**Background**
A student team enters a two-minute table game in which soft pom-poms lie on a smooth, level indoor table and score when they are inside a cup. The team needs a small autonomous wheeled robot that gathers pom-poms, puts them in the cup and moves the cup to the scoring place. One robot is built a year.

**Goals**
- Gather pom-poms 35 to 42 mm across, up to three in one pass (payload 12 g), though the robot may be off line by 40 mm.
- Put them in the game's cup: 100 mm across, 80 mm high, about 80 g, open at the top, standing loose. The cup must follow the robot forwards, backwards and in turns. A practice copy is part of the job.
- Clear a jam without being touched.
- Drive at 0.15 m/s or more.
- Start on the table's lamp and stop by itself after 120 s.
- Let students choose a program and read the sensors on the robot, without a computer.

**Constraints**
- At the start, robot and cup together fit in a box 450 mm long, 240 mm wide and 300 mm high.
- Robot and cup weigh no more than 1.1 kg, so that one student can place them.
- The supply is a 6.6 V battery, which the team can already charge. One charge lasts ten rounds.
- One movement of a hand cuts all power.
- The robot stays upright when it stops dead at full speed, whatever its gathering gear is doing.
- Students can rebuild the gathering gear between rounds with hand tools.
- Parts and outside work cost no more than €500.

---

**Getting soft balls off the table and over a cup wall**

The pom-poms weigh almost nothing: 12 g is 0.12 N. The hard parts are hitting them and lifting them over an 80 mm wall. A claw that opens to 60 mm leaves (60 − 42)/2 = 9 mm of aiming error on a large pom-pom, and it takes one at a time. A blade with 134 mm of clear edge leaves (134 − 42)/2 = 46 mm, which covers the 40 mm asked for. I choose a scoop.

A scoop that tips forward needs the cup in front of it, just where it has to gather. So the cup stays against the robot's nose and the scoop reaches over it. Lowered, its front panel lies on the table 80 to 130 mm ahead of the cup's centre. Raised, the tray slopes 27° back towards the cup, and the pom-poms roll over an edge about 140 mm up, some 60 mm above the rim.

The tray narrows from about 150 mm to an outlet of about 67 mm. One 42 mm pom-pom passes, but two abreast need 84 mm and can wedge. An outlet wide enough for two would leave next to no margin over the cup, whose inside is 88 mm. I therefore add a paddle that swings 155° across the outlet and up the chute. Its micro servo is rated at 0.04 N·m. At the paddle's farthest point, about 80 mm from the axis, that is 0.5 N, about four times the weight of the whole payload. A card guard behind the cup stops balls that fly too far.

**One servo for the lift**

I estimate 130 g for scoop and paddle. With the payload that is 1.4 N. Even if all of it hung at the lip axle, 105 mm from the lift axis, the torque would be 0.15 N·m. A standard servo rated at 0.27 N·m and 0.54 N·m at stall drives this directly, and the 119° swing needs no linkage. One more degree presses the blade on the table.

The scoop's middle is far from the servo, though. On the horn alone, 1.4 N at about 52 mm would put 0.07 N·m of bending into the servo's small output bush. So a second lug, 52 mm along the axis, runs on a 4 mm shoulder screw in a plain bush near the scoop's middle. The axis leans 5.9°, because the blade is skewed in the scoop and has to come down level.

**Holding the cup**

The deck's front edge pushes the cup forwards. On the right, a straight edge 52 mm from the cup's centre line leads it in with 2 mm to spare. On the left, a hooked arm swings out 90° to let the cup in, then closes on its left front. Dragging 0.1 kg at a friction of 0.5 takes 0.5 N. The hook meets the cup at a slant, which about doubles its push, to 1 N. At the hook's end, 124 mm from the servo's axis, that is at most 0.12 N·m, against 0.27 rated. The hook pulls 67 mm above the table, so the cup slides rather than tips while friction stays below 50/67 = 0.75.

**Three points around a cup**

Four driven wheels would scrub in every turn, and the front pair would have to straddle the cup. I use two driven wheels 122 mm apart and a ball castor. The cup fills the middle, so the castor stands ahead of it on the right, under the foot of the lift's mast. It carries about 3.5 N, some 126 mm ahead of the first deck screw. A flat 2 mm strip 23 mm wide would sag 2 mm there, so the mast's wall is folded up along most of the foot and makes it an angle.

This leaves the left front corner without support. A nylon skid hangs 5.4 mm above the table: it takes no weight in normal running and catches the corner if the robot tips. The battery hangs behind the right wheel, which would otherwise be too light.

The wheels are 69 mm across. At 53 rpm that gives π × 69 × 53/60 = 191 mm/s. I allow 1.5 N for cup, castor and blade, or 0.026 N·m a wheel, against 0.13 rated. The motors share the servos' case size, so one window shape serves all four.

**What one robot for €500 allows**

Moulds are out at this cost. The chassis, brackets, stands, mast and lift arm are 5052 aluminium, laser cut and folded: 1.5 mm for the deck, the arm's bracket and the stands, 2 mm for the lift's pieces. Flanges 36 mm deep stiffen the deck and hold the motors.

The scoop's frame is made of bought construction-set beams on an 8 mm pitch. Students can pull the pins and move a beam between rounds, which a welded or printed frame would not allow. Only the few shapes that the set lacks are printed in ABS, then reamed for pins or broached for axles. Screwed plastic beams creep, so brass sleeves take the screws' preload. The skins are 0.2 mm card: cheap, light, quickly replaced, and thin enough at the blade for a pom-pom to ride over. The wheels are printed ABS with rubber bands as tyres. The controller's shells are printed in PA12 powder, which needs no supports, and the practice cup in PLA with a light infill.

**Power, screen and leads**

A 4.3 inch touch screen, tilted 15°, serves for choosing programs. One board carries the motor bridges, the servo supplies and the logic, so every motor, servo and sensor lead plugs in along one edge. With every drive stalled the battery gives about 5 A. Ten rounds are 1200 s, or 1.67 Ah, so I take a 2 Ah pack. Its plug sits in the open behind the controller, and pulling it cuts everything.

The leads of the drive motors and of a line sensor come up through a rubber grommet in the deck. Only the paddle servo's lead crosses a moving joint, in a free loop close to the lift axis.

**Putting it together**

Motors go into the chassis first, then arm bracket, skid, mast and castor, the two servos, wheels, cup arm and guard. The controller is closed and fitted with its stands on the bench, then screwed down from below the deck, where a driver can reach. Battery, sensors and plugs follow. The scoop is pinned together aside, screwed to the lift horn and given its second bearing; the paddle comes last. Releasable ties free the battery.

**Check against the brief**

- Start box: met, 404 × 216 × 265 mm of 450 × 240 × 300 with scoop up and arm shut. It is longer while the scoop swings.
- Mass: 935 g with the cup by estimate; to be weighed.
- Three pom-poms, 12 g: met for lift torque; gathering them and dropping them into the cup are to be tested.
- 40 mm off line: met for one pom-pom, 46 mm either side of the blade's middle. Missed for three abreast: (134 − 126)/2 = 4 mm. They would need 206 mm of clear edge, with ends that fold in to fit the start box, unless the team confirms that they never lie so.
- Practice cup: met in size, 100 mm across and 80 mm high; to be weighed.
- Cup follows in all directions: to be tested. The arm has no brake and holds only while its servo is driven.
- Jams: to be tested. The paddle should free a wedged pair, but an arch of three or more high in the tray may stay. For that the program lowers the scoop by 54° and raises it again: the tray, which slopes 27° to the cup when raised, then slopes about 27° back to the front panel, and the pom-poms can roll apart. It costs some seconds of the round. The model shows this movement with an empty tray; before release, it must have cleared a jam of three 42 mm pom-poms.
- Speed: met by calculation, 0.19 m/s free and about 0.18 loaded, against 0.15.
- Lamp start and 120 s stop: a light sensor is fitted; the program is to be tested.
- Programs and sensors without a computer: a touch screen is fitted; its menus are to be tested.
- 6.6 V: met. Ten rounds: met on the pack's nominal capacity.
- Power cut: the plug cuts everything; pulling it apart with one hand is to be tested. The lift has no brake, so the scoop may sink; if it does, it needs a spring to carry its weight.
- Sudden stop: to be tested. At 0.191 m/s the motion can raise the centre of mass by v²/2g = 1.9 mm; I estimate that tipping needs about 3 mm. This has yet to be worked out for the worst point of the scoop's swing; below 1.9 mm, the battery must move farther back.
- Rebuilding by hand: pins and screws allow it; to be tried.
- €500: not costed; board, sheet parts and prints must be priced before ordering. Stock beams, card and the absence of tooling serve it; the one-off board is the main risk.

Two more points stay open. The right wheel carries only about a fifth of the weight, roughly 1.7 N, so it slips first. Its half of the 1.5 N takes a friction of 0.75/1.7 = 0.44, which the tyre must show on the table. The motors have no encoders, so distance comes from their back-EMF and drifts when a wheel slips. If trial runs miss the scoring place, encoders must be added.

design.py (build123d, millimetres) builds the pieces and their assembly, and ends with product, the parts list, where each made piece names the folder of its shop programs. Its other words: bodies: what moves as one, the first standing still; joins: how the copies of a body hold; joints: a tree, each at 0 in the pose drawn; rolls: how it runs on the floor; cables: drawn only; order: each copy with the way it comes from, and how far; show: about six seconds of the product at work; along: threaded on before the wire is fixed; beside: lies by the product; yearly: how many are made in a year; spec: the ratings, loads, sizes and flows of such a product; drives: what moves each axis; tools: tool points with their payload. Part 1 of 3:

FILE: design.py
"""Pom-pom robot: a two-wheel base with a touch-screen controller, a hooked cup arm, a lifting scoop and a paddle.

The scoop is an overshot bucket. Lowered, its front panel lies on the floor as a blade and the robot drives it under the
pom-poms; raised, its tray is a chute that leads them to the cup, and the paddle swings up it to free a pair that wedges.
+x is the robot's rear, -y its left side. The cup stands on the origin.
"""
import math
from collections import defaultdict

from build123d import *


# Beams and studded plates: the Technic system's standard sizes
PITCH = 8
BEAM_W, BEAM_T = 7.4, 7.8
HOLE, CBORE, CBORE_DEEP = 4.9, 6.2, 0.8
POCKET_W, POCKET_WAIST, POCKET_DEEP, POCKET_R = 5.4, 0.8, 2.4, 0.3
CROSS, CROSS_RIB = 4.8, 1.8
KNEE = math.degrees(math.atan2(4, 3))  # of a bent beam
HOOK_LEGS, BENT_LEGS = (3, 3), (3, 5)  # pitches before and after the knee
PLATE_T, PLATE_ROOF, STUD, STUD_H = 3.2, 1.2, 4.8, 1.7
GRIP, STUD_GRIP = 0.07, 0.09  # interference of friction pins and axles, and of studs
PLATE_TUBE, PLATE_PLAY = PITCH * math.sqrt(2) - STUD + STUD_GRIP, 0.2
PIN_BORE, PIN_COLLAR, PIN_COLLAR_T, PIN_SLIT = 3.2, 5.9, 1.2, 0.8
BUSH_WAIST, BUSH_RIM, BUSH_SLIT = 5.8, 1.2, (1, 3.6)

SHEET, THICK_SHEET, CARD, CREASE = 1.5, 2, 0.2, 0.4
GRID, M4_CLEAR, M3_CLEAR, M2_CLEAR = 12.7, 4.3, 3.4, 2.4
PAN_HEAD = {2: (4, 1.6), 2.9: (5.5, 2.4), 3: (5.6, 2.4), 4: (8, 3.1)}  # ISO 7045: diameter, height
BUTTON_D, BUTTON_H, BUTTON_KEY = 5.7, 1.65, 2  # ISO 7380 M3: low enough to pass under the controller
LOCK_NUT = {3: (5.5, 2.4, 4, 5.2, 4.4), 4: (7, 3.2, 5, 6.6, 5.6)}  # ISO 10511: flats, hexagon, height, collar's foot and top
WASHER_D, WASHER_BORE, WASHER_T = 7, 3.2, 0.5  # ISO 7089 M3
CLINCH_HOLE, CLINCH_BODY, CLINCH_H, CLINCH_SHANK = 5.4, 7.9, 2, 0.9  # self-clinching nut M4, set 6.9 or more from any edge
SLEEVE_D, SLEEVE_BORE = 4.8, 3.2  # a sleeve takes the preload of each screw through a beam
ARM_SLEEVE_L, RAIL_SLEEVE_L = BEAM_T, BEAM_T - CBORE_DEEP + CARD  # the rails' screw heads lie in the counterbores

# Standard servo case, which the drive motors share; z = 0 is the underside of the ears
SERVO_L, SERVO_W, SERVO_UP, SERVO_DOWN = 40.4, 20, 10, 26.7
SERVO_EARS, EAR_T, EAR_PITCH, EAR_ACROSS, EAR_HOLE = 54.5, 2.5, 49.5, 10, 3.4
SERVO_MID = -10.1  # middle of the case, from the output
SERVO_COLLAR, SERVO_COLLAR_H = 13, 1.6
SPLINE, SPLINE_TEETH, SPLINE_TOP, SPLINE_DEEP = 5.9, 25, 15.4, 0.25
HORN_D, HORN_T, HORN_TOP, HORN_PCD = 20, 3, 16.6, 14
WINDOW_PLAY, LEAD_NOTCH = 0.4, (8, 4.6)  # the notch lets the servo's lead through its window
EAR_HOLES = [(SERVO_MID + i * EAR_PITCH / 2, j * EAR_ACROSS / 2) for i in (-1, 1) for j in (-1, 1)]
SERVO_LEAD = (SERVO_MID + SERVO_L / 2, 0, 4 - SERVO_DOWN)
# Micro servo
MICRO_L, MICRO_W, MICRO_UP, MICRO_DOWN, MICRO_EARS, MICRO_PITCH, MICRO_MID = 22.8, 12.2, 6.8, 15.9, 32.3, 27.8, -5.3
MICRO_COLLAR, MICRO_COLLAR_H, MICRO_SPLINE, MICRO_TEETH, MICRO_TOP = 11.6, 4, 4.8, 21, 13.8
MICRO_HOLES = [(MICRO_MID + i * MICRO_PITCH / 2, 0) for i in (-1, 1)]
MICRO_LEAD = (MICRO_MID - MICRO_L / 2, 0, 3 - MICRO_DOWN)
MICRO_HORN_W, MICRO_HORN_T, MICRO_HORN_TOP, MICRO_HORN_HOLES, MICRO_HORN_HEAD = 7, 2, 15, (8, 13), 3.8

# Wheels
TYRE_D, TYRE_T, TYRE_W, TYRE_GRIP = 69, 2, 7, 1  # the band is stretched on by 3 %
RIM_BEAD = 0.4  # bites into the band and keeps it from walking off
WHEEL_W, WHEEL_OUT, RIM_T, WEB_T, WEB_SUNK = 7.6, 18.5, 3, 2.8, 3
SPOKES, SPOKE_TURN, WHEEL_WINDOW = 5, 71, (9, 27)  # windows and spokes are equal sectors between these radii
HUB_D, HUB_SEAT, HUB_LOW = 10, 17.4, SERVO_UP + SERVO_COLLAR_H + 0.5
AXLE_X, AXLE_Z = 167, TYRE_D / 2

# Chassis
MID_Y, HALF_WIDTH, DECK_Z, FLANGE_Z = 11, 46.5, 55, 19
DECK_FRONT, DECK_REAR, FLANGE_REAR, LEFT_FLANGE_FRONT = 54, 208, 187, 116
NOTCH_Y = -27  # the arm servo hangs beside the deck
GRID_X, GRID_ROWS = 61.5, 12
TIE_W, TIE_T, TIE_Y = 3.6, 1, 23
BATTERY, BATTERY_X = (19, 70, 37), 214  # two cells under a shelf behind the right wheel, which they load
BATTERY_Y, SHELF_L = MID_Y + 2.5 * GRID + TIE_Y, 64
SKID_AT, SKID_L, SKID_FLATS, SKID_STUD = (59, -22), 45, 7, 8  # clear of floor seams, it catches the left front corner if the robot tips
GROMMET_AT = (83.5, 17)  # where the leads come up through the deck
RUBBER_GROMMET_HOLE = 10  # hole in the panel
RUBBER_GROMMET_T = 1.5  # panel thickness
RUBBER_GROMMET_BORE = 7  # bore, for the cable
RUBBER_GROMMET_OD = 14  # flange diameter
RUBBER_GROMMET_F = 2  # flange thickness, each side
RUBBER_GROMMET_H = 5.5  # height over all
RUBBER_GROMMET_SKIN = 0  # skin that closes the bore at the outer face, 0 if open

# Cup arm
ARM_TIP, ARM_TURN, ARM_REACH = (-18.5, -60), 11, 108
STRAP_W, STRAP_START, ARM_SWING = 12.7, 44, 90
BRACKET_X, BRACKET_Y, BRACKET_DROP = (48, 111), (-56.5, -10.5), 18
BRACKET_NOTCH = [(48, -25), (54, -16), (66, -16), (66, BRACKET_Y[1]), (48, BRACKET_Y[1])]  # room for the cup and the guard
BRACKET_HOLES, BRACKET_HOLE_X, BRACKET_HOLE_STEP, BRACKET_HOLE_Z = 7, 54, 8.2, (14, 8.5)
ARM_SCREW_HOLES = (6, 10)  # of the yellow beam, from its tip
CASTOR_BALL, CASTOR_CUP, CASTOR_H, CASTOR_LIP, CASTOR_STEM, CASTOR_STEM_L = 12, 17, 21.5, 18, 6, 10
POST_D, POST_H, POST_TOP_THREAD, POST_FOOT_THREAD = 12, DECK_Z - CASTOR_H, 9, 12
POST_BORE, POST_FOOT_BORE, POST_FOOT_DRILLED, POST_CHAMFER = 3.3, 5, 15, 0.5

# Lift: its servo stands on a mast beside the scoop's outlet, with the castor under it
LIFT_AT = (-65, 80, 124.3)
LIFT_LEAN = 5.9  # of mast and axis: it lays the skew blade level on the floor
LIFT_SWING, LIFT_OVERTRAVEL = 119, 1  # to where the blade's edge meets the floor, and on to press it there
LIFT_FOLD_X, LIFT_HEAD_W, LIFT_HEAD_TOP, LIFT_HEAD_R, LIFT_RIB = (-46, 46), 34, 19, 14, 8
LIFT_HEAD_EDGE = [(68, -47), (36, -22), (LIFT_HEAD_W / 2, -14), (LIFT_HEAD_W / 2, LIFT_HEAD_TOP), (-LIFT_HEAD_W / 2, LIFT_HEAD_TOP), (-LIFT_HEAD_W / 2, -44)]  # from the axis
CASTOR_AT, GUIDE_Y = (-65, 60), 52  # the foot's round nose and straight edge lead the cup in
LIFT_FOOT_TAIL = [(20, GUIDE_Y), (54, 29), (70, 29), (94, 42), (94, 57)]
LEAD_TIE_AT, LEAD_TIE, LEAD_TIE_W, LEAD_TIE_HOLE = (50, -50), (8, 11), 2.5, 3  # keeps two servos' leads out of the paddle
# The scoop's second bearing, in line with the servo's
PIVOT_SPAN, PIVOT_GAP, PIVOT_EYE, DRIVER_HOLE = 52, 2.3, 14, 5
PIVOT_X, PIVOT_SPAN_Y, PIVOT_FOOT_Y, PIVOT_SCREWS = (14, 34), -26, -42, [(19, -36), (29, -36)]
SHOULDER_D, SHOULDER_L, SHOULDER_THREAD, SHOULDER_NECK, SHOULDER_HEAD = 4, 6, 7, (2.2, 1.5), (7, 3)  # shoulder screw 4 x 6, M3
PIVOT_BUSH_D, PIVOT_BUSH_L, PIVOT_FLANGE = 5.5, 4, (9.5, 0.75)

# Controller; its origin is the middle of the screen
SCREEN_X, SCREEN_Z, SCREEN_TILT, SCREEN = 119, 109.5, 15, (54, 95)
DISPLAY = (67.2, 105.5, 4.2)  # 4.3 inch module
CASE_FRONT, CASE_REAR, CASE_W, CASE_R, CASE_WALL = -53, 43, 111, 6, 2
CASE_TOP, CASE_SPLIT, CASE_BOTTOM, PORT_STEP_X, PORT_TOP = 2, -11, -20, -38, -2.5
BEZEL, BEZEL_DEEP, LEDGE, REAR_SLOPE = (61, 103), 0.6, (0.8, -2), (34, -1.5)  # ledge: width and z; slope: where it starts, and the z it ends at
BOARD_Z, BOARD_T, BOARD_GAP, BOARD_HOLE, LEAD_HOLE = -14, 1.6, 0.6, 3.2, 2
CASE_SCREWS = [(x, y) for x in (-45, 37) for y in (-46.5, 46.5)]
BOSS_D, PILOT, PILOT_DEEP, SCREW_SEAT, CASE_LIP, CASE_EDGE = 6.4, 2.3, 8.6, 2.6, 1.2, 1.5
CASE_FEET, FOOT_TOP, FOOT_PILOT_DEEP = CASE_BOTTOM - 5, BOARD_Z - 1.5, 8.6  # blind bosses for the stands' screws
HEADER, SOCKET_H, PLUG_H, PORT_X = 2.54, 8.5, 14, -44.5
PLUG_TAIL, PLUG_TAIL_LEAN = 15, 4  # heat-shrink on the sensors' plugs
PORTS = {"Sensor": (-19.5, 16, 3), "Servo": (10, 4, 3), "Motor": (25, 4, 2)}  # middle, ports, pins each
LAMPS, LAMP_D, LAMP_PLAY = [(-36, -42), (-36, -50)], 3, 0.1
POWER_Y, POWER_Z, POWER_PAD_X, DISPLAY_SOCKET_X = (-9, -5), -8, 33.6, 10
POWER_ENTRY = [(CASE_REAR, y, POWER_Z) for y in POWER_Y]
RELIEF, RELIEF_WAIST, RELIEF_SQUEEZE = (5, 14, 6), 10, 0.6  # the shells squeeze this grommet on the power leads
SWITCH_X, USB_X, SIDE_WINDOW = 18, -8, (12, 8)  # in the right wall
STAND_W, STAND_FOOT, STAND_TOP, STAND_ROWS, STAND_SCREW_Y = 42, 18, 16, (3, 6), 17
XT60, XT60_PITCH, XT60_PIN, XT60_PIN_L = (8, 16, 12), 7.2, 3.5, 7  # the XT60 standard
XT60_POLES = (XT60_PITCH / 2, -XT60_PITCH / 2)  # on both halves: plus, red, at the flat side, and minus, black, at the chamfered one
XT60_AT, XT60_TURN = (182.5, -27.5, 112), (58, 12)
POWER_ARCHES = [(45, (15, 13, -10), 12), (6, (14, 6, 26), 13)]  # red curls round black: each one's run from the plug, its bow and its run to the case
LEAD_D, BATTERY_LEAD_D, WIRE_D, FLEX_T = 3.2, 2.4, 1.4, 0.3
CORE_D, CORE_PROUD = 1.8, 1.5  # a power lead's bared end, under the board
SHRINK_D, PIGTAIL_SHRINK, BATTERY_SHRINK = 4.4, 28, 10  # heat-shrink behind the XT60 pair
SENSOR, SENSOR_EYE, SENSOR_EYE_L = (14, 6, 5), 4, 2

# Scoop; its origin is the middle of the lip axle, with u to the outlet, v to the right and w up from the tray
SCOOP_AT, SCOOP_TILT = (-151, 10, 191.5), 27
JAM_SWING = 2 * SCOOP_TILT  # lowers the scoop until the tray slopes as much back to the front panel, to clear a jam
NEAR_RAIL, NEAR_TURN, FAR_RAIL, FAR_TURN = (PITCH, -86), 28, (28, 70.5), -37
NEAR_SCREWS, FAR_SCREWS = (6, 11), (7,)  # holes of the rails
GATE_AT, QUADRANT = (-PITCH, -87, 6), (15, 20)
QUADRANT_KEY = (-GATE_AT[0], PITCH - GATE_AT[2])
FAR_FRAME_V, LIP_AXLE = 83, 176
PANEL_NEAR, PANEL_FAR, PANEL_H = (-38.5, 12.5), (-17, 4), 48  # u and lowest w of the front panel's ends
PANEL_RETURN, PANEL_TAB = (-4.5, PITCH), (9, 25)  # its far end
PANEL_HEEL, PANEL_HEEL_ENDS = (28, 9), (15, 4)  # stiffens the blade and shuts the gap to the tray
FLOOR_FRONT, FLOOR_REAR, FLOOR_LIP, FLOOR_OUTLET, FLOOR_SHOULDER = -3, 122, (-58, 65), (-22, -3), (10, 22)
FLOOR_NOTCH = [(112, 9), (101, 20), (86, 26)]  # clears the paddle and its servo
PANEL_FLAP, PANEL_PINS = 12, (0, 1, 4, 5, 6)
LINER_PINS, LINER_SKIRT, LINER_FLARE, LINER_HEM = [(5 * PITCH, PITCH), (8 * PITCH, 3 * PITCH)], 13, 25, 2.5
LINER_X, LINER_TOP = (28, 120), 28
LINER_LOWER_EDGE = [(28, -12), (38, -12), (42, 1), (58, 1), (72, -12), (78, 1), (92, 1), (104, -12), (120, -12)]
LINER_UPPER_EDGE = [(120, 10), (112, 28), (56, 28), (28, 12)]
TAB_X, TAB_W, TAB_FLAP, TAB_TURN = 2, 10, 8, -60
FENCE_HOLES, BENT_TURN, BENT_W = (2, 3, 5, 8), 124, 36  # holes of the far rail; the first post carries the bent beam
FENCE_LINK_W = 4 * PITCH  # where the bent beam's far end is tied to the tall post
FRAME_W, ARM_FOLD, LUG_R, IDLE_EAR = 11, (-56, -31), 10.5, (-28, 9)  # lift arm

# Paddle: its servo sits in a tab of the lift arm at the far rail's end, so that it sweeps the chute from the outlet upward
PADDLE_AT, PADDLE_YAW, PADDLE_LEAN, PADDLE_TURN = (-2, 55, 151), -7, 3, 4
PADDLE_SWING, PADDLE_SHAFT, PADDLE_HUB_AT = 155, 2 * PITCH, 2 * PLATE_T + STUD_H + BEAM_T
PADDLE_EYES, PADDLE_CRANK = [(-12, -28), (-18, -23)], [(-17, -11), (-31, -2)]  # the hub's two round holes, and its way on to the foot
PADDLE_FOOT, PADDLE_FOOT_TURN = (34, 8, 4), 52
SEAT_AT, SEAT_TURN, SEAT_DIP, SEAT_OUTPUT = (81, 33.5), 12, 25, 15.5  # the tab's fold, and the servo's output down its slope
SEAT_L, SEAT_Y, SEAT_FINGER_Y = 38.5, (-13, 6.5), 3

# Guard, cup and pom-poms
GUARD_AT, GUARD_LEAN, GUARD_TOP = (52, 0, 88), 7, 152  # of its level crease
GUARD_FOLD, GUARD_FOLD_LEAN, GUARD_WING, GUARD_WING_TURN, GUARD_WING_LOW = 35, 12, 31, 53, 66
GUARD_NEAR_EDGE = [(-28, GUARD_TOP), (-36, 105), (-25, 85), (-17, 66), (-7, 61)]  # y and z, from the top down
GUARD_FOOT_X, GUARD_FOOT_Y = (58, 72), (-7, 27)
CUP_D, CUP_H, CUP_WALL, CUP_FLOOR, CUP_FACETS = 100, 80, 6, 2, 48
POM_D, SMALL_POM_D = 42, 35
TRAY_POMS, CUP_POMS, TOP_POM = [(107, -10), (67, -27), (74, 11)], [(26, -4), (12, 23), (-20, 17), (-5, -10)], (-4, 10, 46.5)
POM_OUTLETS, POM_RESTS = [(126, -10), (126, -10), (126, -8)], [(8, -22, 58), (20, 12, 74), (-22, -4, 75)]  # where the tray's three leave it, and land

MIN, MID, MAX = Align.MIN, Align.CENTER, Align.MAX
STANDING, HANGING = (MID, MID, MIN), (MID, MID, MAX)


def polar(length, angle, start=(0, 0)):
    return start[0] + length * math.cos(math.radians(angle)), start[1] + length * math.sin(math.radians(angle))


def seat(at, along, axis):
    return Location(Plane(origin=at, x_dir=along, z_dir=axis))


def ahead(at, *step):
    return (at * Pos(*step)).position


def turned(at, way):
    """A direction or move in the frame at, as the product sees it."""
    return ahead(at, *way) - at.position


def xy(place):
    return place.position.X, place.position.Y


# Frames that the pieces are laid out in
CHASSIS_LEFT, CHASSIS_RIGHT = MID_Y - HALF_WIDTH, MID_Y + HALF_WIDTH
ARM_AXIS = polar(ARM_REACH, ARM_TURN, ARM_TIP)
BRACKET_TOP = DECK_Z + SHEET
LEFT_MOTOR = seat((AXLE_X, CHASSIS_LEFT, AXLE_Z), (1, 0, 0), (0, -1, 0))
RIGHT_MOTOR = seat((AXLE_X, CHASSIS_RIGHT, AXLE_Z), (1, 0, 0), (0, 1, 0))
LIFT_WALL = Pos(LIFT_AT) * Rot(90 - LIFT_LEAN, 0, 0)  # x to the rear, y up the mast, z along the axis to the scoop
LIFT_SERVO = LIFT_WALL * Rot(0, 0, 90)
ARM_SERVO = Pos(*ARM_AXIS, BRACKET_TOP)
LEFT_ARM = Pos(*ARM_TIP, BRACKET_TOP + HORN_TOP) * Rot(0, 0, ARM_TURN)
CONTROLLER = Pos(SCREEN_X, MID_Y, SCREEN_Z) * Rot(0, -SCREEN_TILT, 0)
SCOOP = Pos(SCOOP_AT) * Rot(0, SCOOP_TILT, 0)
NEAR = Pos(*NEAR_RAIL, PITCH) * Rot(0, 0, NEAR_TURN)
FAR = Pos(*FAR_RAIL, PITCH) * Rot(0, 0, FAR_TURN)
GATE = Pos(GATE_AT)
PADDLE = Pos(PADDLE_AT) * Rot(0, 0, PADDLE_YAW) * Rot(-90 - PADDLE_LEAN, 0, 0) * Rot(0, 0, -PADDLE_TURN)  # x to the rear, y down, z to its back
SEAT_FOLD = Pos(*SEAT_AT, BEAM_T / 2) * Rot(0, 0, SEAT_TURN)
MICRO = SCOOP * SEAT_FOLD * Rot(0, SEAT_DIP, 0) * Pos(SEAT_OUTPUT, 0) * Rot(0, 0, 180)
MICRO_HORN = MICRO * Rot(0, 0, PADDLE_FOOT_TURN - 180)
GUARD = Pos(GUARD_AT) * Rot(0, GUARD_LEAN, 0)
BATTERY_AT = Pos(BATTERY_X, BATTERY_Y, DECK_Z - SHEET)
PLUG = Pos(XT60_AT) * Rot(0, 0, XT60_TURN[1]) * Rot(-XT60_TURN[0], 0, 0) * Rot(0, 0, -90)  # its flat side faces the rear


def grid(row, column):
    return GRID_X + row * GRID, MID_Y + column * GRID


BRACKET_SCREWS = [grid(row, -2) for row in (1, 3)]
LIFT_MAST_SCREWS = [grid(0, 2), grid(0, 3), grid(2, 3)]
STAND_FEET = [[grid(row, column) for column in (-1, 1)] for row in STAND_ROWS]
TRAY_TOP = BEAM_T / 2
# The lift arm's origin lies above the horn, where the horn's face meets the tray; x runs along its fold
HORN_FACE = Plane(SCOOP.inverse() * LIFT_WALL * Pos(0, 0, HORN_TOP))
ARM_SIDE = Plane(origin=HORN_FACE.origin, x_dir=Vector(0, 0, 1).cross(HORN_FACE.z_dir), z_dir=HORN_FACE.z_dir)
ARM_LEAN, ARM_DROP = math.degrees(math.asin(ARM_SIDE.z_dir.Z)), (TRAY_TOP - ARM_SIDE.origin.Z) / ARM_SIDE.y_dir.Z
LIFT_ARM = seat(ARM_SIDE.origin + ARM_SIDE.y_dir * ARM_DROP, ARM_SIDE.x_dir, (0, 0, 1))
LIFT_HORN_TURN = ARM_SIDE.x_dir.get_angle(HORN_FACE.x_dir)
MICRO_SEAT = (SCOOP * LIFT_ARM).inverse() * MICRO
SEAT_TAPS = [MICRO_SEAT * Pos(p) for p in MICRO_HOLES]
IDLE_FACE = HORN_TOP + PIVOT_SPAN
PIVOT_FACE = IDLE_FACE + PIVOT_GAP
BENT_BEAM = FAR * Pos(FENCE_HOLES[0] * PITCH, 0, BENT_W - PITCH) * Rot(0, 0, BENT_TURN)
BENT_TIP = BENT_BEAM * Pos(BENT_LEGS[0] * PITCH, 0) * Rot(0, 0, KNEE) * Pos(BENT_LEGS[1] * PITCH, 0)
FENCE_LINK = Pos(0, FAR_FRAME_V + PITCH, FENCE_LINK_W)
RAIL_SCREWS = [xy(rail * Pos(k * PITCH, 0)) for rail, holes in ((NEAR, NEAR_SCREWS), (FAR, FAR_SCREWS)) for k in holes]
# The gate's lower link is turned so that the front post spans five pitches
LINK_TURN = math.degrees(math.atan2(4, -3) + math.acos(0.3))
LINK_TIP = polar(3 * PITCH, LINK_TURN, (0, 3 * PITCH))
POST_TURN = math.degrees(math.atan2(LINK_TIP[1] - 7 * PITCH, LINK_TIP[0] + 3 * PITCH))
POST_HOLES = [polar(k * PITCH, POST_TURN, (-3 * PITCH, 7 * PITCH)) for k in range(7)]


# ---------------------------------------------------------------- shared sketches
def cross(size=CROSS, rib=CROSS_RIB):
    """Section of a Technic cross axle."""
    with BuildSketch() as section:
        Rectangle(size, rib)
        Rectangle(rib, size)
    return section.sketch


def spline(d, teeth):
    """Section of a servo's output spline."""
    with BuildSketch() as section:
        Polygon(*[polar(d / 2 - SPLINE_DEEP * (k % 2), 180 * k / teeth) for k in range(2 * teeth)], align=None)
    return section.sketch


def strip(points, t, radius):
    """Section of sheet t thick that lies left of the line through the points, bent to the inner radius at each corner."""
    line = [Vector(p) for p in points]
    normals = [(b - a).normalized().rotate(Axis.Z, 90) for a, b in zip(line, line[1:])]
    corners = list(zip(normals, normals[1:]))
    other = [p + n * t for p, n in zip(line, [normals[0], *[(a + b) / (1 + a.dot(b)) for a, b in corners], normals[-1]])]
    with BuildSketch() as section:
        Polygon(*[(p.X, p.Y) for p in line + other[::-1]], align=None)
        for p, q, (a, b) in zip(line[1:], other[1:], corners):
            outer, inner = (p, q) if a.cross(b).Z > 0 else (q, p)
            fillet(section.vertices().sort_by_distance(outer)[0], radius + t)
            fillet(section.vertices().sort_by_distance(inner)[0], radius)
    return section.sketch


def bar(points, width):
    """A round-ended bar along the points."""
    with BuildSketch() as outline:
        for a, b in zip(points, points[1:]):
            run = Vector(b) - Vector(a)
            with Locations(Vector(a) + run / 2):
                SlotCenterToCenter(run.length, width, rotation=math.degrees(math.atan2(run.Y, run.X)))
    return outline.sketch


def servo_window():
    """Cut-out of a standard servo, with a notch for its lead and holes under its ears."""
    with BuildSketch() as window:
        with Locations((SERVO_MID, 0)):
            RectangleRounded(SERVO_L + WINDOW_PLAY, SERVO_W + WINDOW_PLAY, 0.8)
        with Locations((SERVO_LEAD[0], 0)):
            SlotOverall(*LEAD_NOTCH)
        with Locations(*EAR_HOLES):
            Circle(M3_CLEAR / 2)
    return window.sketch


def horn_holes():
    """Holes for a 25-tooth disc horn, PCD 14."""
    with BuildSketch() as holes:
        Circle(3.2)
        with PolarLocations(HORN_PCD / 2, 2, 90):
            Circle(M3_CLEAR / 2)
    return holes.sketch


# ---------------------------------------------------------------- beams, blocks and plates: bought, but for the shapes that the system lacks
def pin_hole():
    """What a pin hole takes away, with its two counterbores."""
    with BuildPart() as hole:
        Cylinder(HOLE / 2, BEAM_T)
        with Locations((0, 0, (BEAM_T - CBORE_DEEP) / 2), (0, 0, (CBORE_DEEP - BEAM_T) / 2)):
            Cylinder(CBORE / 2, CBORE_DEEP)
    return hole.part


def cross_hole():
    with BuildPart() as hole:
        extrude(cross(CROSS - GRIP, CROSS_RIB - GRIP), amount=BEAM_T / 2, both=True)
    return hole.part


def beam(*legs, keyed=()):
    """A beam from its first hole along legs of (pitches, direction); the holes numbered in keyed are cross holes."""
    corners, holes, webs = [(0, 0)], [Location((0, 0), legs[0][1])], []
    for count, turn in legs:
        holes += [Location(polar(PITCH * (k + 1), turn, corners[-1]), turn) for k in range(count)]
        webs += [Location(polar(PITCH * (k + 0.5), turn, corners[-1]), turn) for k in range(count)]
        corners.append(polar(PITCH * count, turn, corners[-1]))
    outline, round_hole, key_hole = bar(corners, BEAM_W), pin_hole(), cross_hole()
    with BuildSketch() as pocket:
        Rectangle(PITCH - 4, POCKET_W)
        with GridLocations(PITCH, 0, 2, 1):
            Circle((PITCH - POCKET_WAIST) / 2, mode=Mode.SUBTRACT)
        fillet(pocket.vertices(), POCKET_R)
    with BuildPart() as part:
        extrude(outline, amount=BEAM_T / 2, both=True)
        add([at * (key_hole if k in keyed else round_hole) for k, at in enumerate(holes)], mode=Mode.SUBTRACT)
        with BuildSketch(Plane.XY.offset(BEAM_T / 2), Plane.XY.offset(POCKET_DEEP - BEAM_T / 2)):
            with Locations(*webs):
                add(pocket.sketch)
        extrude(amount=-POCKET_DEEP, mode=Mode.SUBTRACT)
    return part.part


def make_beam_3():
    return beam((2, 0))


def make_beam_4():
    return beam((3, 0))


def make_beam_7():
    return beam((6, 0))


def make_beam_9():
    return beam((8, 0))


def make_beam_11():
    return beam((10, 0))


def make_beam_13():
    return beam((12, 0))


def make_beam_15():
    return beam((14, 0))


def make_keyed_beam():
    return beam((6, 0), keyed=(0,))


def make_l_beam():
    return beam((3, 0), (1, 90), keyed=(0,))


def make_hook_beam():
    return beam(*zip(HOOK_LEGS, (0, KNEE)), keyed=(0, sum(HOOK_LEGS)))


def make_bent_beam():
    return beam(*zip(BENT_LEGS, (0, KNEE)), keyed=(0, sum(BENT_LEGS)))


def block(reach):
    """A cross hole along y at the origin, and a pin hole along z at x = reach."""
    round_hole, key_hole = pin_hole(), cross_hole()
    with BuildPart() as part:
        with BuildSketch(Plane.XZ):
            Circle(BEAM_W / 2)
            Rectangle(BEAM_W / 2, BEAM_W, align=(MIN, MID))
        extrude(amount=BEAM_W / 2, both=True)
        with BuildSketch():
            with Locations((reach, 0)):
                Circle(BEAM_W / 2)
                Rectangle(reach - BEAM_W / 2, BEAM_W, align=(MAX, MID))
        extrude(amount=BEAM_T / 2, both=True)
        add([Rot(90, 0, 0) * key_hole, Pos(reach, 0) * round_hole], mode=Mode.SUBTRACT)
    return part.part


def make_cross_block():
    return block(PITCH)


def make_lip_link():
    return block(FAR_RAIL[0])


def make_fence_link():
    """Ties the bent beam's far end to the tall post: a pin hole along x at the origin, and an upright one under the beam."""
    tip = (FENCE_LINK.inverse() * BENT_TIP * Pos(0, 0, -PITCH)).position
    outline, hole = bar([(BEAM_W / 2, PITCH), (tip.X, tip.Y)], BEAM_W), pin_hole()
    with BuildPart() as link:
        Cylinder(BEAM_W / 2, BEAM_T, rotation=(0, 90, 0))
        Box(BEAM_T / 2, PITCH, BEAM_W, align=(MIN, MIN, MID))
        extrude(Pos(0, 0, tip.Z) * outline, amount=BEAM_T / 2, both=True)
        add([Rot(0, 90, 0) * hole, Pos(tip) * hole], mode=Mode.SUBTRACT)
    return link.part


def make_rail_block():
    """Two upright pin holes for the rail, and a lying one between them for the side beam."""
    outline, hole = bar([(-PITCH, 0), (PITCH, 0)], BEAM_W), pin_hole()
    with BuildPart() as part:
        extrude(outline, amount=BEAM_T / 2, both=True)
        add([Pos(-PITCH, 0) * hole, Pos(PITCH, 0) * hole, Rot(90, 0, 0) * hole], mode=Mode.SUBTRACT)
    return part.part


def make_quadrant():
    """The gate's foot: a quarter ellipse with a tail that is keyed on the lip axle."""
    arms, round_hole, key_hole = bar([(-PITCH, 0), (0, 0), QUADRANT_KEY], BEAM_W) + bar([(0, 0), (0, 2 * PITCH)], BEAM_W), pin_hole(), cross_hole()
    with BuildPart() as part:
        with BuildSketch():
            Ellipse(*QUADRANT)
            Rectangle(*QUADRANT, align=(MAX, MIN), mode=Mode.INTERSECT)
            add(arms)
        extrude(amount=BEAM_T / 2, both=True)
        add([*[Pos(p) * round_hole for p in ((-PITCH, 0), (0, 0), (0, 2 * PITCH))], Pos(QUADRANT_KEY) * key_hole], mode=Mode.SUBTRACT)
    return part.part


def plate(studs):
    """A studded plate two wide with a row of holes; a stud from below is gripped between the wall and the tubes."""
    with BuildPart() as part:
        Box(studs * PITCH - PLATE_PLAY, 2 * PITCH - PLATE_PLAY, PLATE_T, align=STANDING)
        with BuildSketch():
            Rectangle((studs - 1) * PITCH + STUD - STUD_GRIP, PITCH + STUD - STUD_GRIP)
            with GridLocations(PITCH, 0, studs - 1, 1):
                Circle(PLATE_TUBE / 2, mode=Mode.SUBTRACT)
        extrude(amount=PLATE_T - PLATE_ROOF, mode=Mode.SUBTRACT)
        with Locations((0, 0, PLATE_T)):
            with GridLocations(PITCH, PITCH, studs, 2):
                Cylinder(STUD / 2, STUD_H, align=STANDING)
            with GridLocations(PITCH, 0, studs - 1, 1):
                Hole(HOLE / 2)
    return part.part


def make_plate_8():
    return plate(8)


def make_plate_4():
    return plate(4)


def make_paddle_hub():
    """A cranked arm that carries the paddle's two axles; its foot is screwed to the micro servo's horn."""
    (length, width, thick), horn = PADDLE_FOOT, PADDLE.inverse() * MICRO_HORN * Pos(0, 0, MICRO_HORN_TOP)
    crank = bar([(0, PADDLE_SHAFT), (0, -PADDLE_SHAFT), *PADDLE_EYES, *PADDLE_CRANK, xy(horn * Pos(length, 0, thick / 2))], BEAM_W)
    foot, key_hole, middle = bar([(0, 0), (length, 0)], width), cross_hole(), PADDLE_HUB_AT + BEAM_T / 2
    with BuildPart() as hub:
        extrude(Pos(0, 0, middle) * crank, amount=BEAM_T / 2, both=True)
        add([Pos(0, k * PADDLE_SHAFT, middle) * key_hole for k in (-1, 1)], mode=Mode.SUBTRACT)
        with Locations(*[(*p, middle) for p in PADDLE_EYES]):
            Cylinder(HOLE / 2, BEAM_T, mode=Mode.SUBTRACT)
        with BuildSketch(Plane(horn)):
            add(foot)
            Circle(MICRO_HORN_HEAD / 2 + 0.3, mode=Mode.SUBTRACT)
            with Locations(*[(x, 0) for x in MICRO_HORN_HOLES]):
                Circle(M2_CLEAR / 2, mode=Mode.SUBTRACT)
        extrude(amount=thick)
    return hub.part


# ---------------------------------------------------------------- pins, axles and bushes (bought)
def pin(below, above=0, axle=0, stop=False, stud=False):
    """A friction pin about its collar: modules of pin below and above, modules of cross axle above, a stop bush or a stud."""
    low, high = below * PITCH - 0.2, above * PITCH - 0.2 if above else STUD_H if stud else PIN_COLLAR_T / 2
    key = cross()
    head = Pos(0, 0, PITCH / 2) * bush(BEAM_T) if stop else None
    with BuildPart() as part:
        with Locations((0, 0, -low)):
            Cylinder((HOLE + GRIP) / 2, low + (0.1 if stop else high), align=STANDING)
        chamfer(part.edges().group_by(Axis.Z)[0], 0.3)
        if above:
            chamfer(part.edges().group_by(Axis.Z)[-1], 0.3)
        with Locations((0, 0, -PIN_COLLAR_T / 2)):
            Cylinder(PIN_COLLAR / 2, PIN_COLLAR_T / 2 + 0.1 if stop else PIN_COLLAR_T / 2 if axle or stud else PIN_COLLAR_T, align=STANDING)
        with Locations((0, 0, -low)):
            Cylinder(PIN_BORE / 2, low + (high if above or stud else -1), align=STANDING, mode=Mode.SUBTRACT)
            Box(PIN_SLIT, PITCH, 2.8, align=STANDING, mode=Mode.SUBTRACT)
        if above:
            with Locations((0, 0, high)):
                Box(PIN_SLIT, PITCH, 2.8, align=HANGING, mode=Mode.SUBTRACT)
        if below == 2:
            with Locations((0, 0, -PITCH * 0.7)):
                Box(PIN_SLIT, PITCH, 5, mode=Mode.SUBTRACT)
        if axle:
            split(bisect_by=Plane.XY, keep=Keep.BOTTOM)
            extrude(key, amount=axle * PITCH - 0.2)
        if stop:
            add(head)
    return part.part


def bush(length):
    key_hole = cross_hole()
    with BuildPart() as part:
        Cylinder(BEAM_W / 2, length)
        with BuildSketch():
            Circle(BEAM_W)
            Circle(BUSH_WAIST / 2, mode=Mode.SUBTRACT)
        extrude(amount=length / 2 - BUSH_RIM, both=True, mode=Mode.SUBTRACT)
        add(key_hole, mode=Mode.SUBTRACT)
        if length == BEAM_T:
            Box(BEAM_W, *BUSH_SLIT, mode=Mode.SUBTRACT)
    return part.part


def axle(length, stop=False):
    key = cross()
    with BuildPart() as part:
        extrude(key, amount=length - 0.2)
        if stop:
            Cylinder(PIN_COLLAR / 2 + 0.2, 0.8, align=HANGING)
    return part.part


# ---------------------------------------------------------------- screws and nuts (bought)
def screw(d, length, pointed=False):
    head, high = PAN_HEAD[d]
    with BuildPart() as part:
        Cylinder(head / 2, high, align=STANDING)
        fillet(part.edges().group_by(Axis.Z)[-1], high / 2)
        Cylinder(d / 2, length, align=HANGING)
        chamfer(part.edges().group_by(Axis.Z)[0], d * (0.35 if pointed else 0.12))
        with Locations((0, 0, high)):
            with PolarLocations(0, 2, angular_range=180):
                Box(head * 0.5, d * 0.22, high * 0.55, align=HANGING, mode=Mode.SUBTRACT)
    return part.part


def button_screw(length):
    with BuildPart() as part:
        Cylinder(BUTTON_D / 2, BUTTON_H, align=STANDING)
        fillet(part.edges().group_by(Axis.Z)[-1], 0.8 * BUTTON_H)
        Cylinder(3 / 2, length, align=HANGING)
        with BuildSketch(Plane.XY.offset(BUTTON_H)):
            RegularPolygon(BUTTON_KEY / 2, 6, major_radius=False)
        extrude(amount=-0.7 * BUTTON_H, mode=Mode.SUBTRACT)
    return part.part


def lock_nut(d):
    flats, hexagon, high, *collar = LOCK_NUT[d]
    with BuildPart() as nut:
        with BuildSketch():
            RegularPolygon(flats / 2, 6, major_radius=False)
        extrude(amount=hexagon)
        with Locations((0, 0, hexagon)):
            Cone(collar[0] / 2, collar[1] / 2, high - hexagon, align=STANDING)
        Hole(d / 2)
    return nut.part


def tube(d, bore, length):
    with BuildPart() as part:
        Cylinder(d / 2, length, align=STANDING)
        Hole(bore / 2)
    return part.part


def make_arm_sleeve():
    return tube(SLEEVE_D, SLEEVE_BORE, ARM_SLEEVE_L)


def make_rail_sleeve():
    return tube(SLEEVE_D, SLEEVE_BORE, RAIL_SLEEVE_L)


def make_clinch_nut():
    with BuildPart() as nut:
        Cylinder(CLINCH_BODY / 2, CLINCH_H, align=STANDING)
        Cylinder(CLINCH_HOLE / 2, CLINCH_SHANK, align=HANGING)
        Hole(4 / 2)
    return nut.part


def make_shoulder_screw():
    with BuildPart() as part:
        Cylinder(SHOULDER_D / 2, SHOULDER_L, align=STANDING)
        Cylinder(SHOULDER_NECK[0] / 2, SHOULDER_NECK[1], align=HANGING)
        with Locations((0, 0, -SHOULDER_THREAD)):
            Cylinder(3 / 2, SHOULDER_THREAD - SHOULDER_NECK[1], align=STANDING)
        with Locations((0, 0, SHOULDER_L)):
            Cylinder(SHOULDER_HEAD[0] / 2, SHOULDER_HEAD[1], align=STANDING)
        chamfer(part.edges().group_by(Axis.Z)[0] + part.edges().group_by(Axis.Z)[-1], 0.3)
        with BuildSketch(Plane.XY.offset(SHOULDER_L + SHOULDER_HEAD[1])):
            RegularPolygon(BUTTON_KEY / 2, 6, major_radius=False)
        extrude(amount=-SHOULDER_HEAD[1] / 2, mode=Mode.SUBTRACT)
    return part.part


def make_pivot_bush():
    with BuildPart() as part:
        Cylinder(PIVOT_FLANGE[0] / 2, PIVOT_FLANGE[1], align=STANDING)
        Cylinder(PIVOT_BUSH_D / 2, PIVOT_BUSH_L - PIVOT_FLANGE[1], align=HANGING)
        chamfer(part.edges().group_by(Axis.Z)[0], 0.3)
        Hole((SHOULDER_D + 0.06) / 2)
    return part.part


def make_skid():
    """A hexagon standoff that hangs from its stud."""
    with BuildPart() as skid:
        with BuildSketch():
            RegularPolygon(SKID_FLATS / 2, 6, major_radius=False)
        extrude(amount=-SKID_L)
        Cylinder(4 / 2, SKID_STUD, align=STANDING)
        with Locations((0, 0, -SKID_L)):
            Cylinder(4 / 2, SKID_STUD, align=STANDING, mode=Mode.SUBTRACT)
    return skid.part


# ---------------------------------------------------------------- servos, motors and castor (bought)
def servo_case(length, width, up, down, ears, mid, holes, hole, collar, collar_h, shaft):
    with BuildPart() as case:
        with BuildSketch(Plane.XY.offset(-down)):
            with Locations((mid, 0)):
                RectangleRounded(length, width, 1)
        extrude(amount=up + down)
        chamfer(case.edges().group_by(Axis.Z)[-1], 0.6)
        with BuildSketch(Plane.XY.offset(-0.15 * down), Plane.XY.offset(-0.75 * down)):  # seams of the three shells
            with Locations((mid, 0)):
                Rectangle(length + 1, width + 1)
                RectangleRounded(length - 0.5, width - 0.5, 0.8, mode=Mode.SUBTRACT)
        extrude(amount=0.3, mode=Mode.SUBTRACT)
        with BuildSketch():
            with Locations((mid, 0)):
                RectangleRounded(ears + 1, width - 1, 1.5)
            with Locations(*holes):
                Circle(hole / 2, mode=Mode.SUBTRACT)
        extrude(amount=EAR_T)
        with BuildSketch(Plane.XY.offset(up - 1)):  # gear cover
            Circle(collar / 2)
            with Locations((-collar * 0.6, 0)):
                Circle(width / 4)
        extrude(amount=collar_h + 1)
        with Locations((0, 0, up + collar_h)):
            Hole(shaft / 2 + 0.05, 4)
    return case.part


def servo_output(d, teeth, collar_top, top, thread):
    teeth_section = spline(d, teeth)
    with BuildPart() as output:
        with Locations((0, 0, collar_top)):
            Cylinder(d / 2, 4, align=HANGING)
        extrude(Pos(0, 0, collar_top) * teeth_section, amount=top - collar_top)
        with Locations((0, 0, top)):
            Hole(thread / 2, 5.5)
    return output.part


def make_servo_case():
    return servo_case(SERVO_L, SERVO_W, SERVO_UP, SERVO_DOWN, SERVO_EARS, SERVO_MID, EAR_HOLES, EAR_HOLE, SERVO_COLLAR, SERVO_COLLAR_H, SPLINE)


def make_servo_output():
    return servo_output(SPLINE, SPLINE_TEETH, SERVO_UP + SERVO_COLLAR_H, SPLINE_TOP, 3)


def make_servo_horn():
    socket = spline(SPLINE, SPLINE_TEETH)
    with BuildPart() as horn:
        with Locations((0, 0, HORN_TOP)):
            Cylinder(HORN_D / 2, HORN_T, align=HANGING)
            Cylinder(SPLINE / 2 + 1.5, HORN_TOP - HUB_LOW, align=HANGING)
            with PolarLocations(HORN_PCD / 2, 2, 90):
                Hole(1.5)
            Cylinder(2.7, 1.6, align=STANDING)  # head of its centre screw
        extrude(Pos(0, 0, HUB_LOW) * socket, amount=SPLINE_TOP - HUB_LOW, mode=Mode.SUBTRACT)
    return horn.part


def make_micro_case():
    return servo_case(MICRO_L, MICRO_W, MICRO_UP, MICRO_DOWN, MICRO_EARS, MICRO_MID, MICRO_HOLES, 2.2, MICRO_COLLAR - 1, MICRO_COLLAR_H, MICRO_SPLINE)


def make_micro_output():
    return servo_output(MICRO_SPLINE, MICRO_TEETH, MICRO_UP + MICRO_COLLAR_H, MICRO_TOP, 2)


def make_micro_horn():
    arm, socket, low = bar([(0, 0), (MICRO_HORN_HOLES[-1], 0)], MICRO_HORN_W), spline(MICRO_SPLINE, MICRO_TEETH), MICRO_UP + MICRO_COLLAR_H + 0.5
    with BuildPart() as horn:
        extrude(Pos(0, 0, MICRO_HORN_TOP) * arm, amount=-MICRO_HORN_T)
        with Locations((0, 0, MICRO_HORN_TOP)):
            Cylinder(MICRO_HORN_W / 2, MICRO_HORN_TOP - low, align=HANGING)
            Cylinder(MICRO_HORN_HEAD / 2, 1.3, align=STANDING)  # head of its centre screw
            with Locations(*[(x, 0) for x in MICRO_HORN_HOLES]):
                Hole(2 / 2)
        extrude(Pos(0, 0, low) * socket, amount=MICRO_TOP - low, mode=Mode.SUBTRACT)
    return horn.part


def make_castor_cup():
    middle = CASTOR_BALL / 2 - CASTOR_H
    with BuildPart() as cup:
        Cylinder(CASTOR_CUP / 2, -middle, align=HANGING)
        fillet(cup.edges().group_by(Axis.Z)[-1], 2)
        with Locations((0, 0, middle)):
            Cone(CASTOR_BALL / 2 + 0.6, CASTOR_CUP / 2, CASTOR_LIP + middle, align=HANGING)
            Sphere(CASTOR_BALL / 2 + 0.1, mode=Mode.SUBTRACT)
        Cylinder(CASTOR_STEM / 2, CASTOR_STEM_L, align=STANDING)
        chamfer(cup.edges().group_by(Axis.Z)[-1], 0.6)
    return cup.part


def ball(d):
    with BuildPart() as part:
        Sphere(d / 2)
    return part.part


# ---------------------------------------------------------------- wheels and castor post
def make_wheel():
    """Five spokes; z is measured from the motor's ears. The socket is the servo's 25-tooth spline."""
    rim, socket = TYRE_D / 2 - TYRE_T, spline(SPLINE - GRIP, SPLINE_TEETH)
    with BuildPart() as wheel:
        with Locations((0, 0, WHEEL_OUT)):
            Cylinder(rim, WHEEL_W, align=HANGING)
        chamfer(wheel.edges().filter_by(GeomType.CIRCLE), 0.3)
        with BuildSketch(Plane.XZ):
            with Locations((rim - RIM_BEAD, WHEEL_OUT - WHEEL_W / 2)):
                RegularPolygon(2 * RIM_BEAD, 4)
        revolve(axis=Axis.Z)
        with Locations((0, 0, WHEEL_OUT - WEB_SUNK)):
            Cylinder(rim - RIM_T, WHEEL_W, align=STANDING, mode=Mode.SUBTRACT)
        with Locations((0, 0, WHEEL_OUT - WEB_SUNK - WEB_T)):
            Cylinder(rim - RIM_T, WHEEL_W, align=HANGING, mode=Mode.SUBTRACT)
        with BuildSketch(Plane.XY.offset(WHEEL_OUT)) as windows:
            with PolarLocations(0, SPOKES):
                Polygon((0, 0), polar(2 * rim, 90 / SPOKES), polar(2 * rim, 270 / SPOKES), align=None)
            Circle(WHEEL_WINDOW[1], mode=Mode.INTERSECT)
            Circle(WHEEL_WINDOW[0], mode=Mode.SUBTRACT)
            fillet(windows.vertices(), 1.5)
        extrude(amount=-WHEEL_W, mode=Mode.SUBTRACT)
        with Locations((0, 0, HUB_LOW)):
            Cylinder(HUB_D / 2, WHEEL_OUT - HUB_LOW, align=STANDING)
        extrude(Pos(0, 0, HUB_LOW) * socket, amount=SPLINE_TOP - HUB_LOW, mode=Mode.SUBTRACT)
        with Locations((0, 0, WHEEL_OUT)):
            CounterBoreHole(M3_CLEAR / 2, 3.2, WHEEL_OUT - HUB_SEAT)
    return wheel.part


def make_tyre():
    with BuildPart() as tyre:
        with BuildSketch():
            Circle(TYRE_D / 2)
            Circle(TYRE_D / 2 - TYRE_T - TYRE_GRIP, mode=Mode.SUBTRACT)
        extrude(amount=TYRE_W / 2, both=True)
    return tyre.part


def make_castor_post():
    """Tapped M6 below for the castor's stem and M4 above."""
    with BuildPart() as post:
        Cylinder(POST_D / 2, POST_H, align=STANDING)
        chamfer(post.edges().filter_by(GeomType.CIRCLE), POST_CHAMFER)
        Cylinder(POST_BORE / 2, POST_H, align=STANDING, mode=Mode.SUBTRACT)
        Cylinder(POST_FOOT_BORE / 2, POST_FOOT_DRILLED, align=STANDING, mode=Mode.SUBTRACT)
        Cylinder(CASTOR_STEM / 2, POST_FOOT_THREAD, align=STANDING, mode=Mode.SUBTRACT)
        with Locations((0, 0, POST_H)):
            Hole(4 / 2, POST_TOP_THREAD)
    return post.part


# ---------------------------------------------------------------- sheet metal
def make_chassis():
    section = strip([(CHASSIS_RIGHT, FLANGE_Z), (CHASSIS_RIGHT, DECK_Z), (CHASSIS_LEFT, DECK_Z), (CHASSIS_LEFT, FLANGE_Z)], SHEET, SHEET)
    window, flat_w = servo_window(), 2 * (HALF_WIDTH - 2 * SHEET)
    holes = [grid(row, column) for row in range(GRID_ROWS) for column in range(-3, 4)]
    holes = [p for p in holes if p[0] > LEFT_FLANGE_FRONT or p[1] > NOTCH_Y + 5]
    holes = [p for p in holes if math.dist(p, GROMMET_AT) > RUBBER_GROMMET_OD - 3]
    with BuildPart() as chassis:
        extrude(Plane.YZ.offset(DECK_FRONT) * section, amount=FLANGE_REAR - DECK_FRONT, dir=(1, 0, 0))
        with BuildSketch(Plane.XY.offset(DECK_Z)) as tail:
            with Locations((FLANGE_REAR, MID_Y)):
                Rectangle(DECK_REAR - FLANGE_REAR, flat_w, align=(MIN, MID))
            with Locations((BATTERY_X, BATTERY_Y)):
                Rectangle(BATTERY[0], SHELF_L)
            fillet([v for v in tail.vertices() if v.X > FLANGE_REAR + 1], 4)
        extrude(amount=-SHEET)
        with Locations((LEFT_FLANGE_FRONT, NOTCH_Y, DECK_Z)):
            Box(LEFT_FLANGE_FRONT, HALF_WIDTH, DECK_Z, align=(MAX, MAX, MAX), mode=Mode.SUBTRACT)
        fillet(chassis.edges().filter_by(Axis.Y).group_by(Axis.Z)[0], 3)
        for servo in (LEFT_MOTOR, RIGHT_MOTOR):
            extrude(servo * window, amount=-SHEET, mode=Mode.SUBTRACT)
        with BuildSketch(Plane.XY.offset(DECK_Z)):
            with Locations(*holes, SKID_AT):
                Circle(M4_CLEAR / 2)
            with Locations(GROMMET_AT):
                Circle(RUBBER_GROMMET_HOLE / 2)
            with Locations((BATTERY_X - BATTERY[0] / 2 - 1, BATTERY_Y - TIE_Y)):  # slot for the battery's inner tie
                SlotOverall(TIE_W + 2.4, 2, rotation=90)
        extrude(amount=-SHEET, mode=Mode.SUBTRACT)
    return chassis.part

def make_arm_bracket():
    section = strip([(BRACKET_Y[1], BRACKET_TOP), (BRACKET_Y[0], BRACKET_TOP), (BRACKET_Y[0], BRACKET_TOP - BRACKET_DROP)], SHEET, SHEET)
    window = servo_window()
    with BuildPart() as bracket:
        extrude(Plane.YZ.offset(BRACKET_X[0]) * section, amount=BRACKET_X[1] - BRACKET_X[0], dir=(1, 0, 0))
        fillet(bracket.edges().filter_by(Axis.Y).group_by(Axis.Z)[0], 2)
        with BuildSketch(Plane.XY.offset(BRACKET_TOP)):
            Polygon(*BRACKET_NOTCH, align=None)
            with Locations(*BRACKET_SCREWS, SKID_AT):
                Circle(M4_CLEAR / 2)
        extrude(amount=-SHEET, mode=Mode.SUBTRACT)
        extrude(ARM_SERVO * window, amount=-SHEET, mode=Mode.SUBTRACT)
        with BuildSketch(Plane.XZ.offset(-BRACKET_Y[0])):
            with Locations(*[(BRACKET_HOLE_X + k * BRACKET_HOLE_STEP, BRACKET_TOP - BRACKET_HOLE_Z[k % 2]) for k in range(BRACKET_HOLES)]):
                Circle(M4_CLEAR / 2)
        extrude(amount=-SHEET, mode=Mode.SUBTRACT)
    return bracket.part


def make_arm_strap():
    outline, horn = bar([(STRAP_START, 0), (ARM_REACH, 0)], STRAP_W), horn_holes()
    with BuildPart() as strap:
        with BuildSketch():
            add(outline)
            with Locations((ARM_REACH - HORN_PCD / 2, 0), (ARM_REACH + HORN_PCD / 2, 0)):
                Circle(STRAP_W / 2)
            with Locations((ARM_REACH, 0)):
                Rectangle(HORN_PCD, STRAP_W)
                add(horn, rotation=90, mode=Mode.SUBTRACT)
            with Locations(*[(k * PITCH, 0) for k in ARM_SCREW_HOLES]):
                Circle(M3_CLEAR / 2, mode=Mode.SUBTRACT)
        extrude(amount=THICK_SHEET)
    return strap.part


def make_lift_mast():
    """An angle that reaches forward from the deck: its foot guides the cup and carries the castor, its wall the lift servo."""
    t, (x0, x1), outside = THICK_SHEET, LIFT_FOLD_X, LIFT_WALL * Pos(0, 0, -THICK_SHEET)
    rise = (outside.position.Z - DECK_Z) / math.cos(math.radians(LIFT_LEAN))
    corner = (ahead(outside, 0, -rise).Y, DECK_Z)
    knee = strip([(corner[0] - 3 * t, DECK_Z), corner, polar(4 * t, 90 - LIFT_LEAN, corner)], t, t)
    root, edge, window = 4 * t - rise, corner[0] - 3 * t, servo_window()
    nose = (edge - GUIDE_Y) / 2
    with BuildPart() as mast:
        extrude(Plane.YZ.offset(x0) * knee, amount=x1 - x0, dir=(1, 0, 0))
        with BuildSketch(Plane.XY.offset(DECK_Z)) as foot:
            Polygon((CASTOR_AT[0], edge), (CASTOR_AT[0], GUIDE_Y), *LIFT_FOOT_TAIL, (x1, edge), align=None)
            fillet([v for v in foot.vertices() if v.X > 0 and v.Y < edge - 1], 4)
            with Locations((CASTOR_AT[0], GUIDE_Y + nose)):
                Circle(nose)
            with Locations(CASTOR_AT):
                Circle(M4_CLEAR / 2, mode=Mode.SUBTRACT)
            with Locations(*LIFT_MAST_SCREWS):
                Circle(CLINCH_HOLE / 2, mode=Mode.SUBTRACT)
        extrude(amount=t)
        with BuildSketch(Plane(outside)) as wall:
            Polygon((x0 - LIFT_AT[0], root), (x1 - LIFT_AT[0], root), (x1 - LIFT_AT[0], root + LIFT_RIB), *LIFT_HEAD_EDGE, align=None)
            fillet([v for v in wall.vertices() if root + 1 < v.Y < 0], 5)
            fillet(wall.vertices().group_by(Axis.Y)[-1], LIFT_HEAD_R)
            add(window, rotation=90, mode=Mode.SUBTRACT)
            with Locations(*PIVOT_SCREWS):
                Circle(M3_CLEAR / 2, mode=Mode.SUBTRACT)
            with Locations(LEAD_TIE_AT):
                with GridLocations(0, LEAD_TIE[0], 1, 2):
                    Circle(LEAD_TIE_HOLE / 2, mode=Mode.SUBTRACT)
        extrude(amount=t)
    return mast.part


def make_pivot_bracket():
    """A Z that reaches from the lift mast under the tray, and holds the bush of the scoop's second bearing."""
    t, (x0, x1), root = THICK_SHEET, PIVOT_X, PIVOT_SPAN_Y + 2 * THICK_SHEET
    section = strip([(PIVOT_FACE, root), (PIVOT_FACE, PIVOT_SPAN_Y), (0, PIVOT_SPAN_Y), (0, PIVOT_FOOT_Y)], t, t)
    with BuildPart() as bracket:
        extrude(Plane.ZY.offset(-x0) * section, amount=x1 - x0, dir=(1, 0, 0))
        fillet(bracket.edges().filter_by(Axis.Z).group_by(Axis.Y)[0], 3)
        with Locations(*[(*p, t) for p in PIVOT_SCREWS]):
            Hole(M3_CLEAR / 2, t)
        with BuildSketch(Plane.XY.offset(PIVOT_FACE)):
            Polygon((x0, root), (x1, root), (x1, root + 2 * t), polar(PIVOT_EYE / 2, 50), polar(PIVOT_EYE / 2, 230), (x0, root + 2 * t), align=None)
            Circle(PIVOT_EYE / 2)
            Circle(PIVOT_BUSH_D / 2, mode=Mode.SUBTRACT)  # reamed H7
        extrude(amount=t)
    return bracket.part


def stand_line(row):
    """Foot, riser and top of a controller stand in x and z; the top points to the rear, so that a driver passes the riser."""
    riser = grid(row, 0)[0] + STAND_FOOT * 0.6
    floor = (CONTROLLER * Pos(0, 0, CASE_FEET)).position
    knee = (riser, floor.Z + (riser - floor.X) * math.tan(math.radians(SCREEN_TILT)))
    return [(riser - STAND_FOOT, DECK_Z), (riser, DECK_Z), knee, polar(STAND_TOP, SCREEN_TILT, knee)]


def stand_screws(row):
    """Where a stand's screws meet the case's underside, in the controller's frame."""
    x, z = polar(STAND_TOP * 0.65, SCREEN_TILT, stand_line(row)[2])
    return [((CONTROLLER.inverse() * Pos(x, MID_Y, z)).position.X, k * STAND_SCREW_Y) for k in (-1, 1)]


def stand(row):
    """A Z bracket between the deck and the tilted controller."""
    line = stand_line(row)
    drop = SHEET / math.cos(math.radians(SCREEN_TILT))
    section = strip([*line[:2], *[(x, z - drop) for x, z in line[2:]]], SHEET, SHEET)
    with BuildPart() as part:
        extrude(Plane.XZ.offset(-MID_Y) * section, amount=STAND_W / 2, both=True)
        with Locations(*[(*grid(row, column), DECK_Z + SHEET) for column in (-1, 1)]):
            Hole(CLINCH_HOLE / 2, SHEET)
        with Locations(*[CONTROLLER * Pos(*p, CASE_FEET) for p in stand_screws(row)]):
            Hole(M3_CLEAR / 2, SHEET + 0.1)
    return part.part


def make_front_stand():
    return stand(STAND_ROWS[0])


def make_rear_stand():
    return stand(STAND_ROWS[1])


def make_lift_arm():
    """The frame under the tray, with lugs folded down to the lift servo's horn and to the second bearing, and a tab for the paddle's servo."""
    t, (x0, x1), horn, (y0, y1) = THICK_SHEET, ARM_FOLD, horn_holes(), SEAT_Y
    lug, fold = Plane(Rot(90 - ARM_LEAN, 0, 0)), LIFT_ARM.inverse() * SEAT_FOLD
    idle_y, idle_r = -PIVOT_SPAN / math.cos(math.radians(ARM_LEAN)), HORN_D / 2 + t
    idle = Plane(Pos(0, idle_y) * lug.location)
    idle_drop = ARM_DROP - PIVOT_SPAN * math.tan(math.radians(ARM_LEAN))
    horn_knee = strip([polar(-3 * t, 90 - ARM_LEAN), (0, 0), (-3 * t, 0)], t, t)
    idle_knee = strip([(idle_y + 3 * t, 0), (idle_y, 0), polar(-3 * t, 90 - ARM_LEAN, (idle_y, 0))], t, t)
    seat_knee = strip([polar(2 * t, -SEAT_DIP), (0, 0), (-t, 0)], t, t)
    screws = near_1, near_2, far = [xy(LIFT_ARM.inverse() * Pos(p)) for p in RAIL_SCREWS]
    frame = bar([near_1, near_2, (far[0] - t, far[1]), near_1], FRAME_W)
    root = [xy(fold * Pos(x, y)) for x, y in ((-2 * t, y0), (-t, y0), (-t, y1), (-2 * t, y1))]
    with BuildPart() as arm:
        with BuildSketch():
            add(frame)
            Polygon((x1, -3 * t), (x0, -3 * t), (x0, -5 * t), (far[0] - FRAME_W, root[0][1]), *root, align=None)
            with Locations((0, idle_y + 3 * t)):
                Polygon((IDLE_EAR[0], 0), (idle_r, 0), (0, IDLE_EAR[1]), (IDLE_EAR[0], IDLE_EAR[1]), align=None)
            with Locations(*screws):
                Circle(M3_CLEAR / 2, mode=Mode.SUBTRACT)
        extrude(amount=-t)
        extrude(Plane.YZ.offset(x0) * horn_knee, amount=x1 - x0, dir=(1, 0, 0))
        with BuildSketch(lug) as reach:
            Polygon((x0, -3 * t), (x0, -8 * t), (-3 * LUG_R, -ARM_DROP - LUG_R), (LUG_R + 1, -ARM_DROP - LUG_R), (LUG_R + 1, LUG_R - ARM_DROP), (x1, LUG_R - ARM_DROP), (x1, -3 * t), align=None)
            fillet([v for v in reach.vertices() if v.X > 0 or v.Y < -7 * t], 9)
            fillet(reach.vertices().sort_by_distance((x1, LUG_R - ARM_DROP))[0], 3)
            with Locations((0, -ARM_DROP)):
                add(horn, rotation=90, mode=Mode.SUBTRACT)
        extrude(amount=t)
        extrude(Plane.YZ * idle_knee, amount=idle_r, both=True)
        with BuildSketch(idle) as eye:
            with Locations((0, -3 * t)):
                Rectangle(2 * idle_r, idle_drop + PIVOT_EYE / 2 - 3 * t, align=(MID, MAX))
            fillet(eye.vertices().group_by(Axis.Y)[0], PIVOT_EYE / 2)
            with Locations((0, -idle_drop)):
                Circle(WASHER_BORE / 2, mode=Mode.SUBTRACT)
                with GridLocations(HORN_PCD, 0, 2, 1):  # a driver reaches the horn's screws through these
                    Circle(DRIVER_HOLE / 2, mode=Mode.SUBTRACT)
        extrude(amount=-t)
        extrude(fold * (Plane.XZ.offset(-y0) * seat_knee), amount=y1 - y0, dir=turned(fold, (0, 1, 0)))
        with BuildSketch(Plane(fold * Rot(0, SEAT_DIP, 0))) as tab:  # open at one side, where the servo slides in with its lead
            first, last = [SEAT_OUTPUT - MICRO_MID + k * (MICRO_L + WINDOW_PLAY) / 2 for k in (-1, 1)]
            back = -(MICRO_W + WINDOW_PLAY) / 2
            Polygon((2 * t, y0), (SEAT_L, y0), (SEAT_L, SEAT_FINGER_Y), (last, SEAT_FINGER_Y), (last, back), (first, back), (first, y1), (2 * t, y1), align=None)
            fillet([v for v in tab.vertices() if v.X > first - 1], 0.8)
            with Locations(*[(SEAT_OUTPUT - x, 0) for x, _ in MICRO_HOLES]):
                Circle(2 / 2, mode=Mode.SUBTRACT)  # tapped M2
        extrude(amount=-t)
    return arm.part
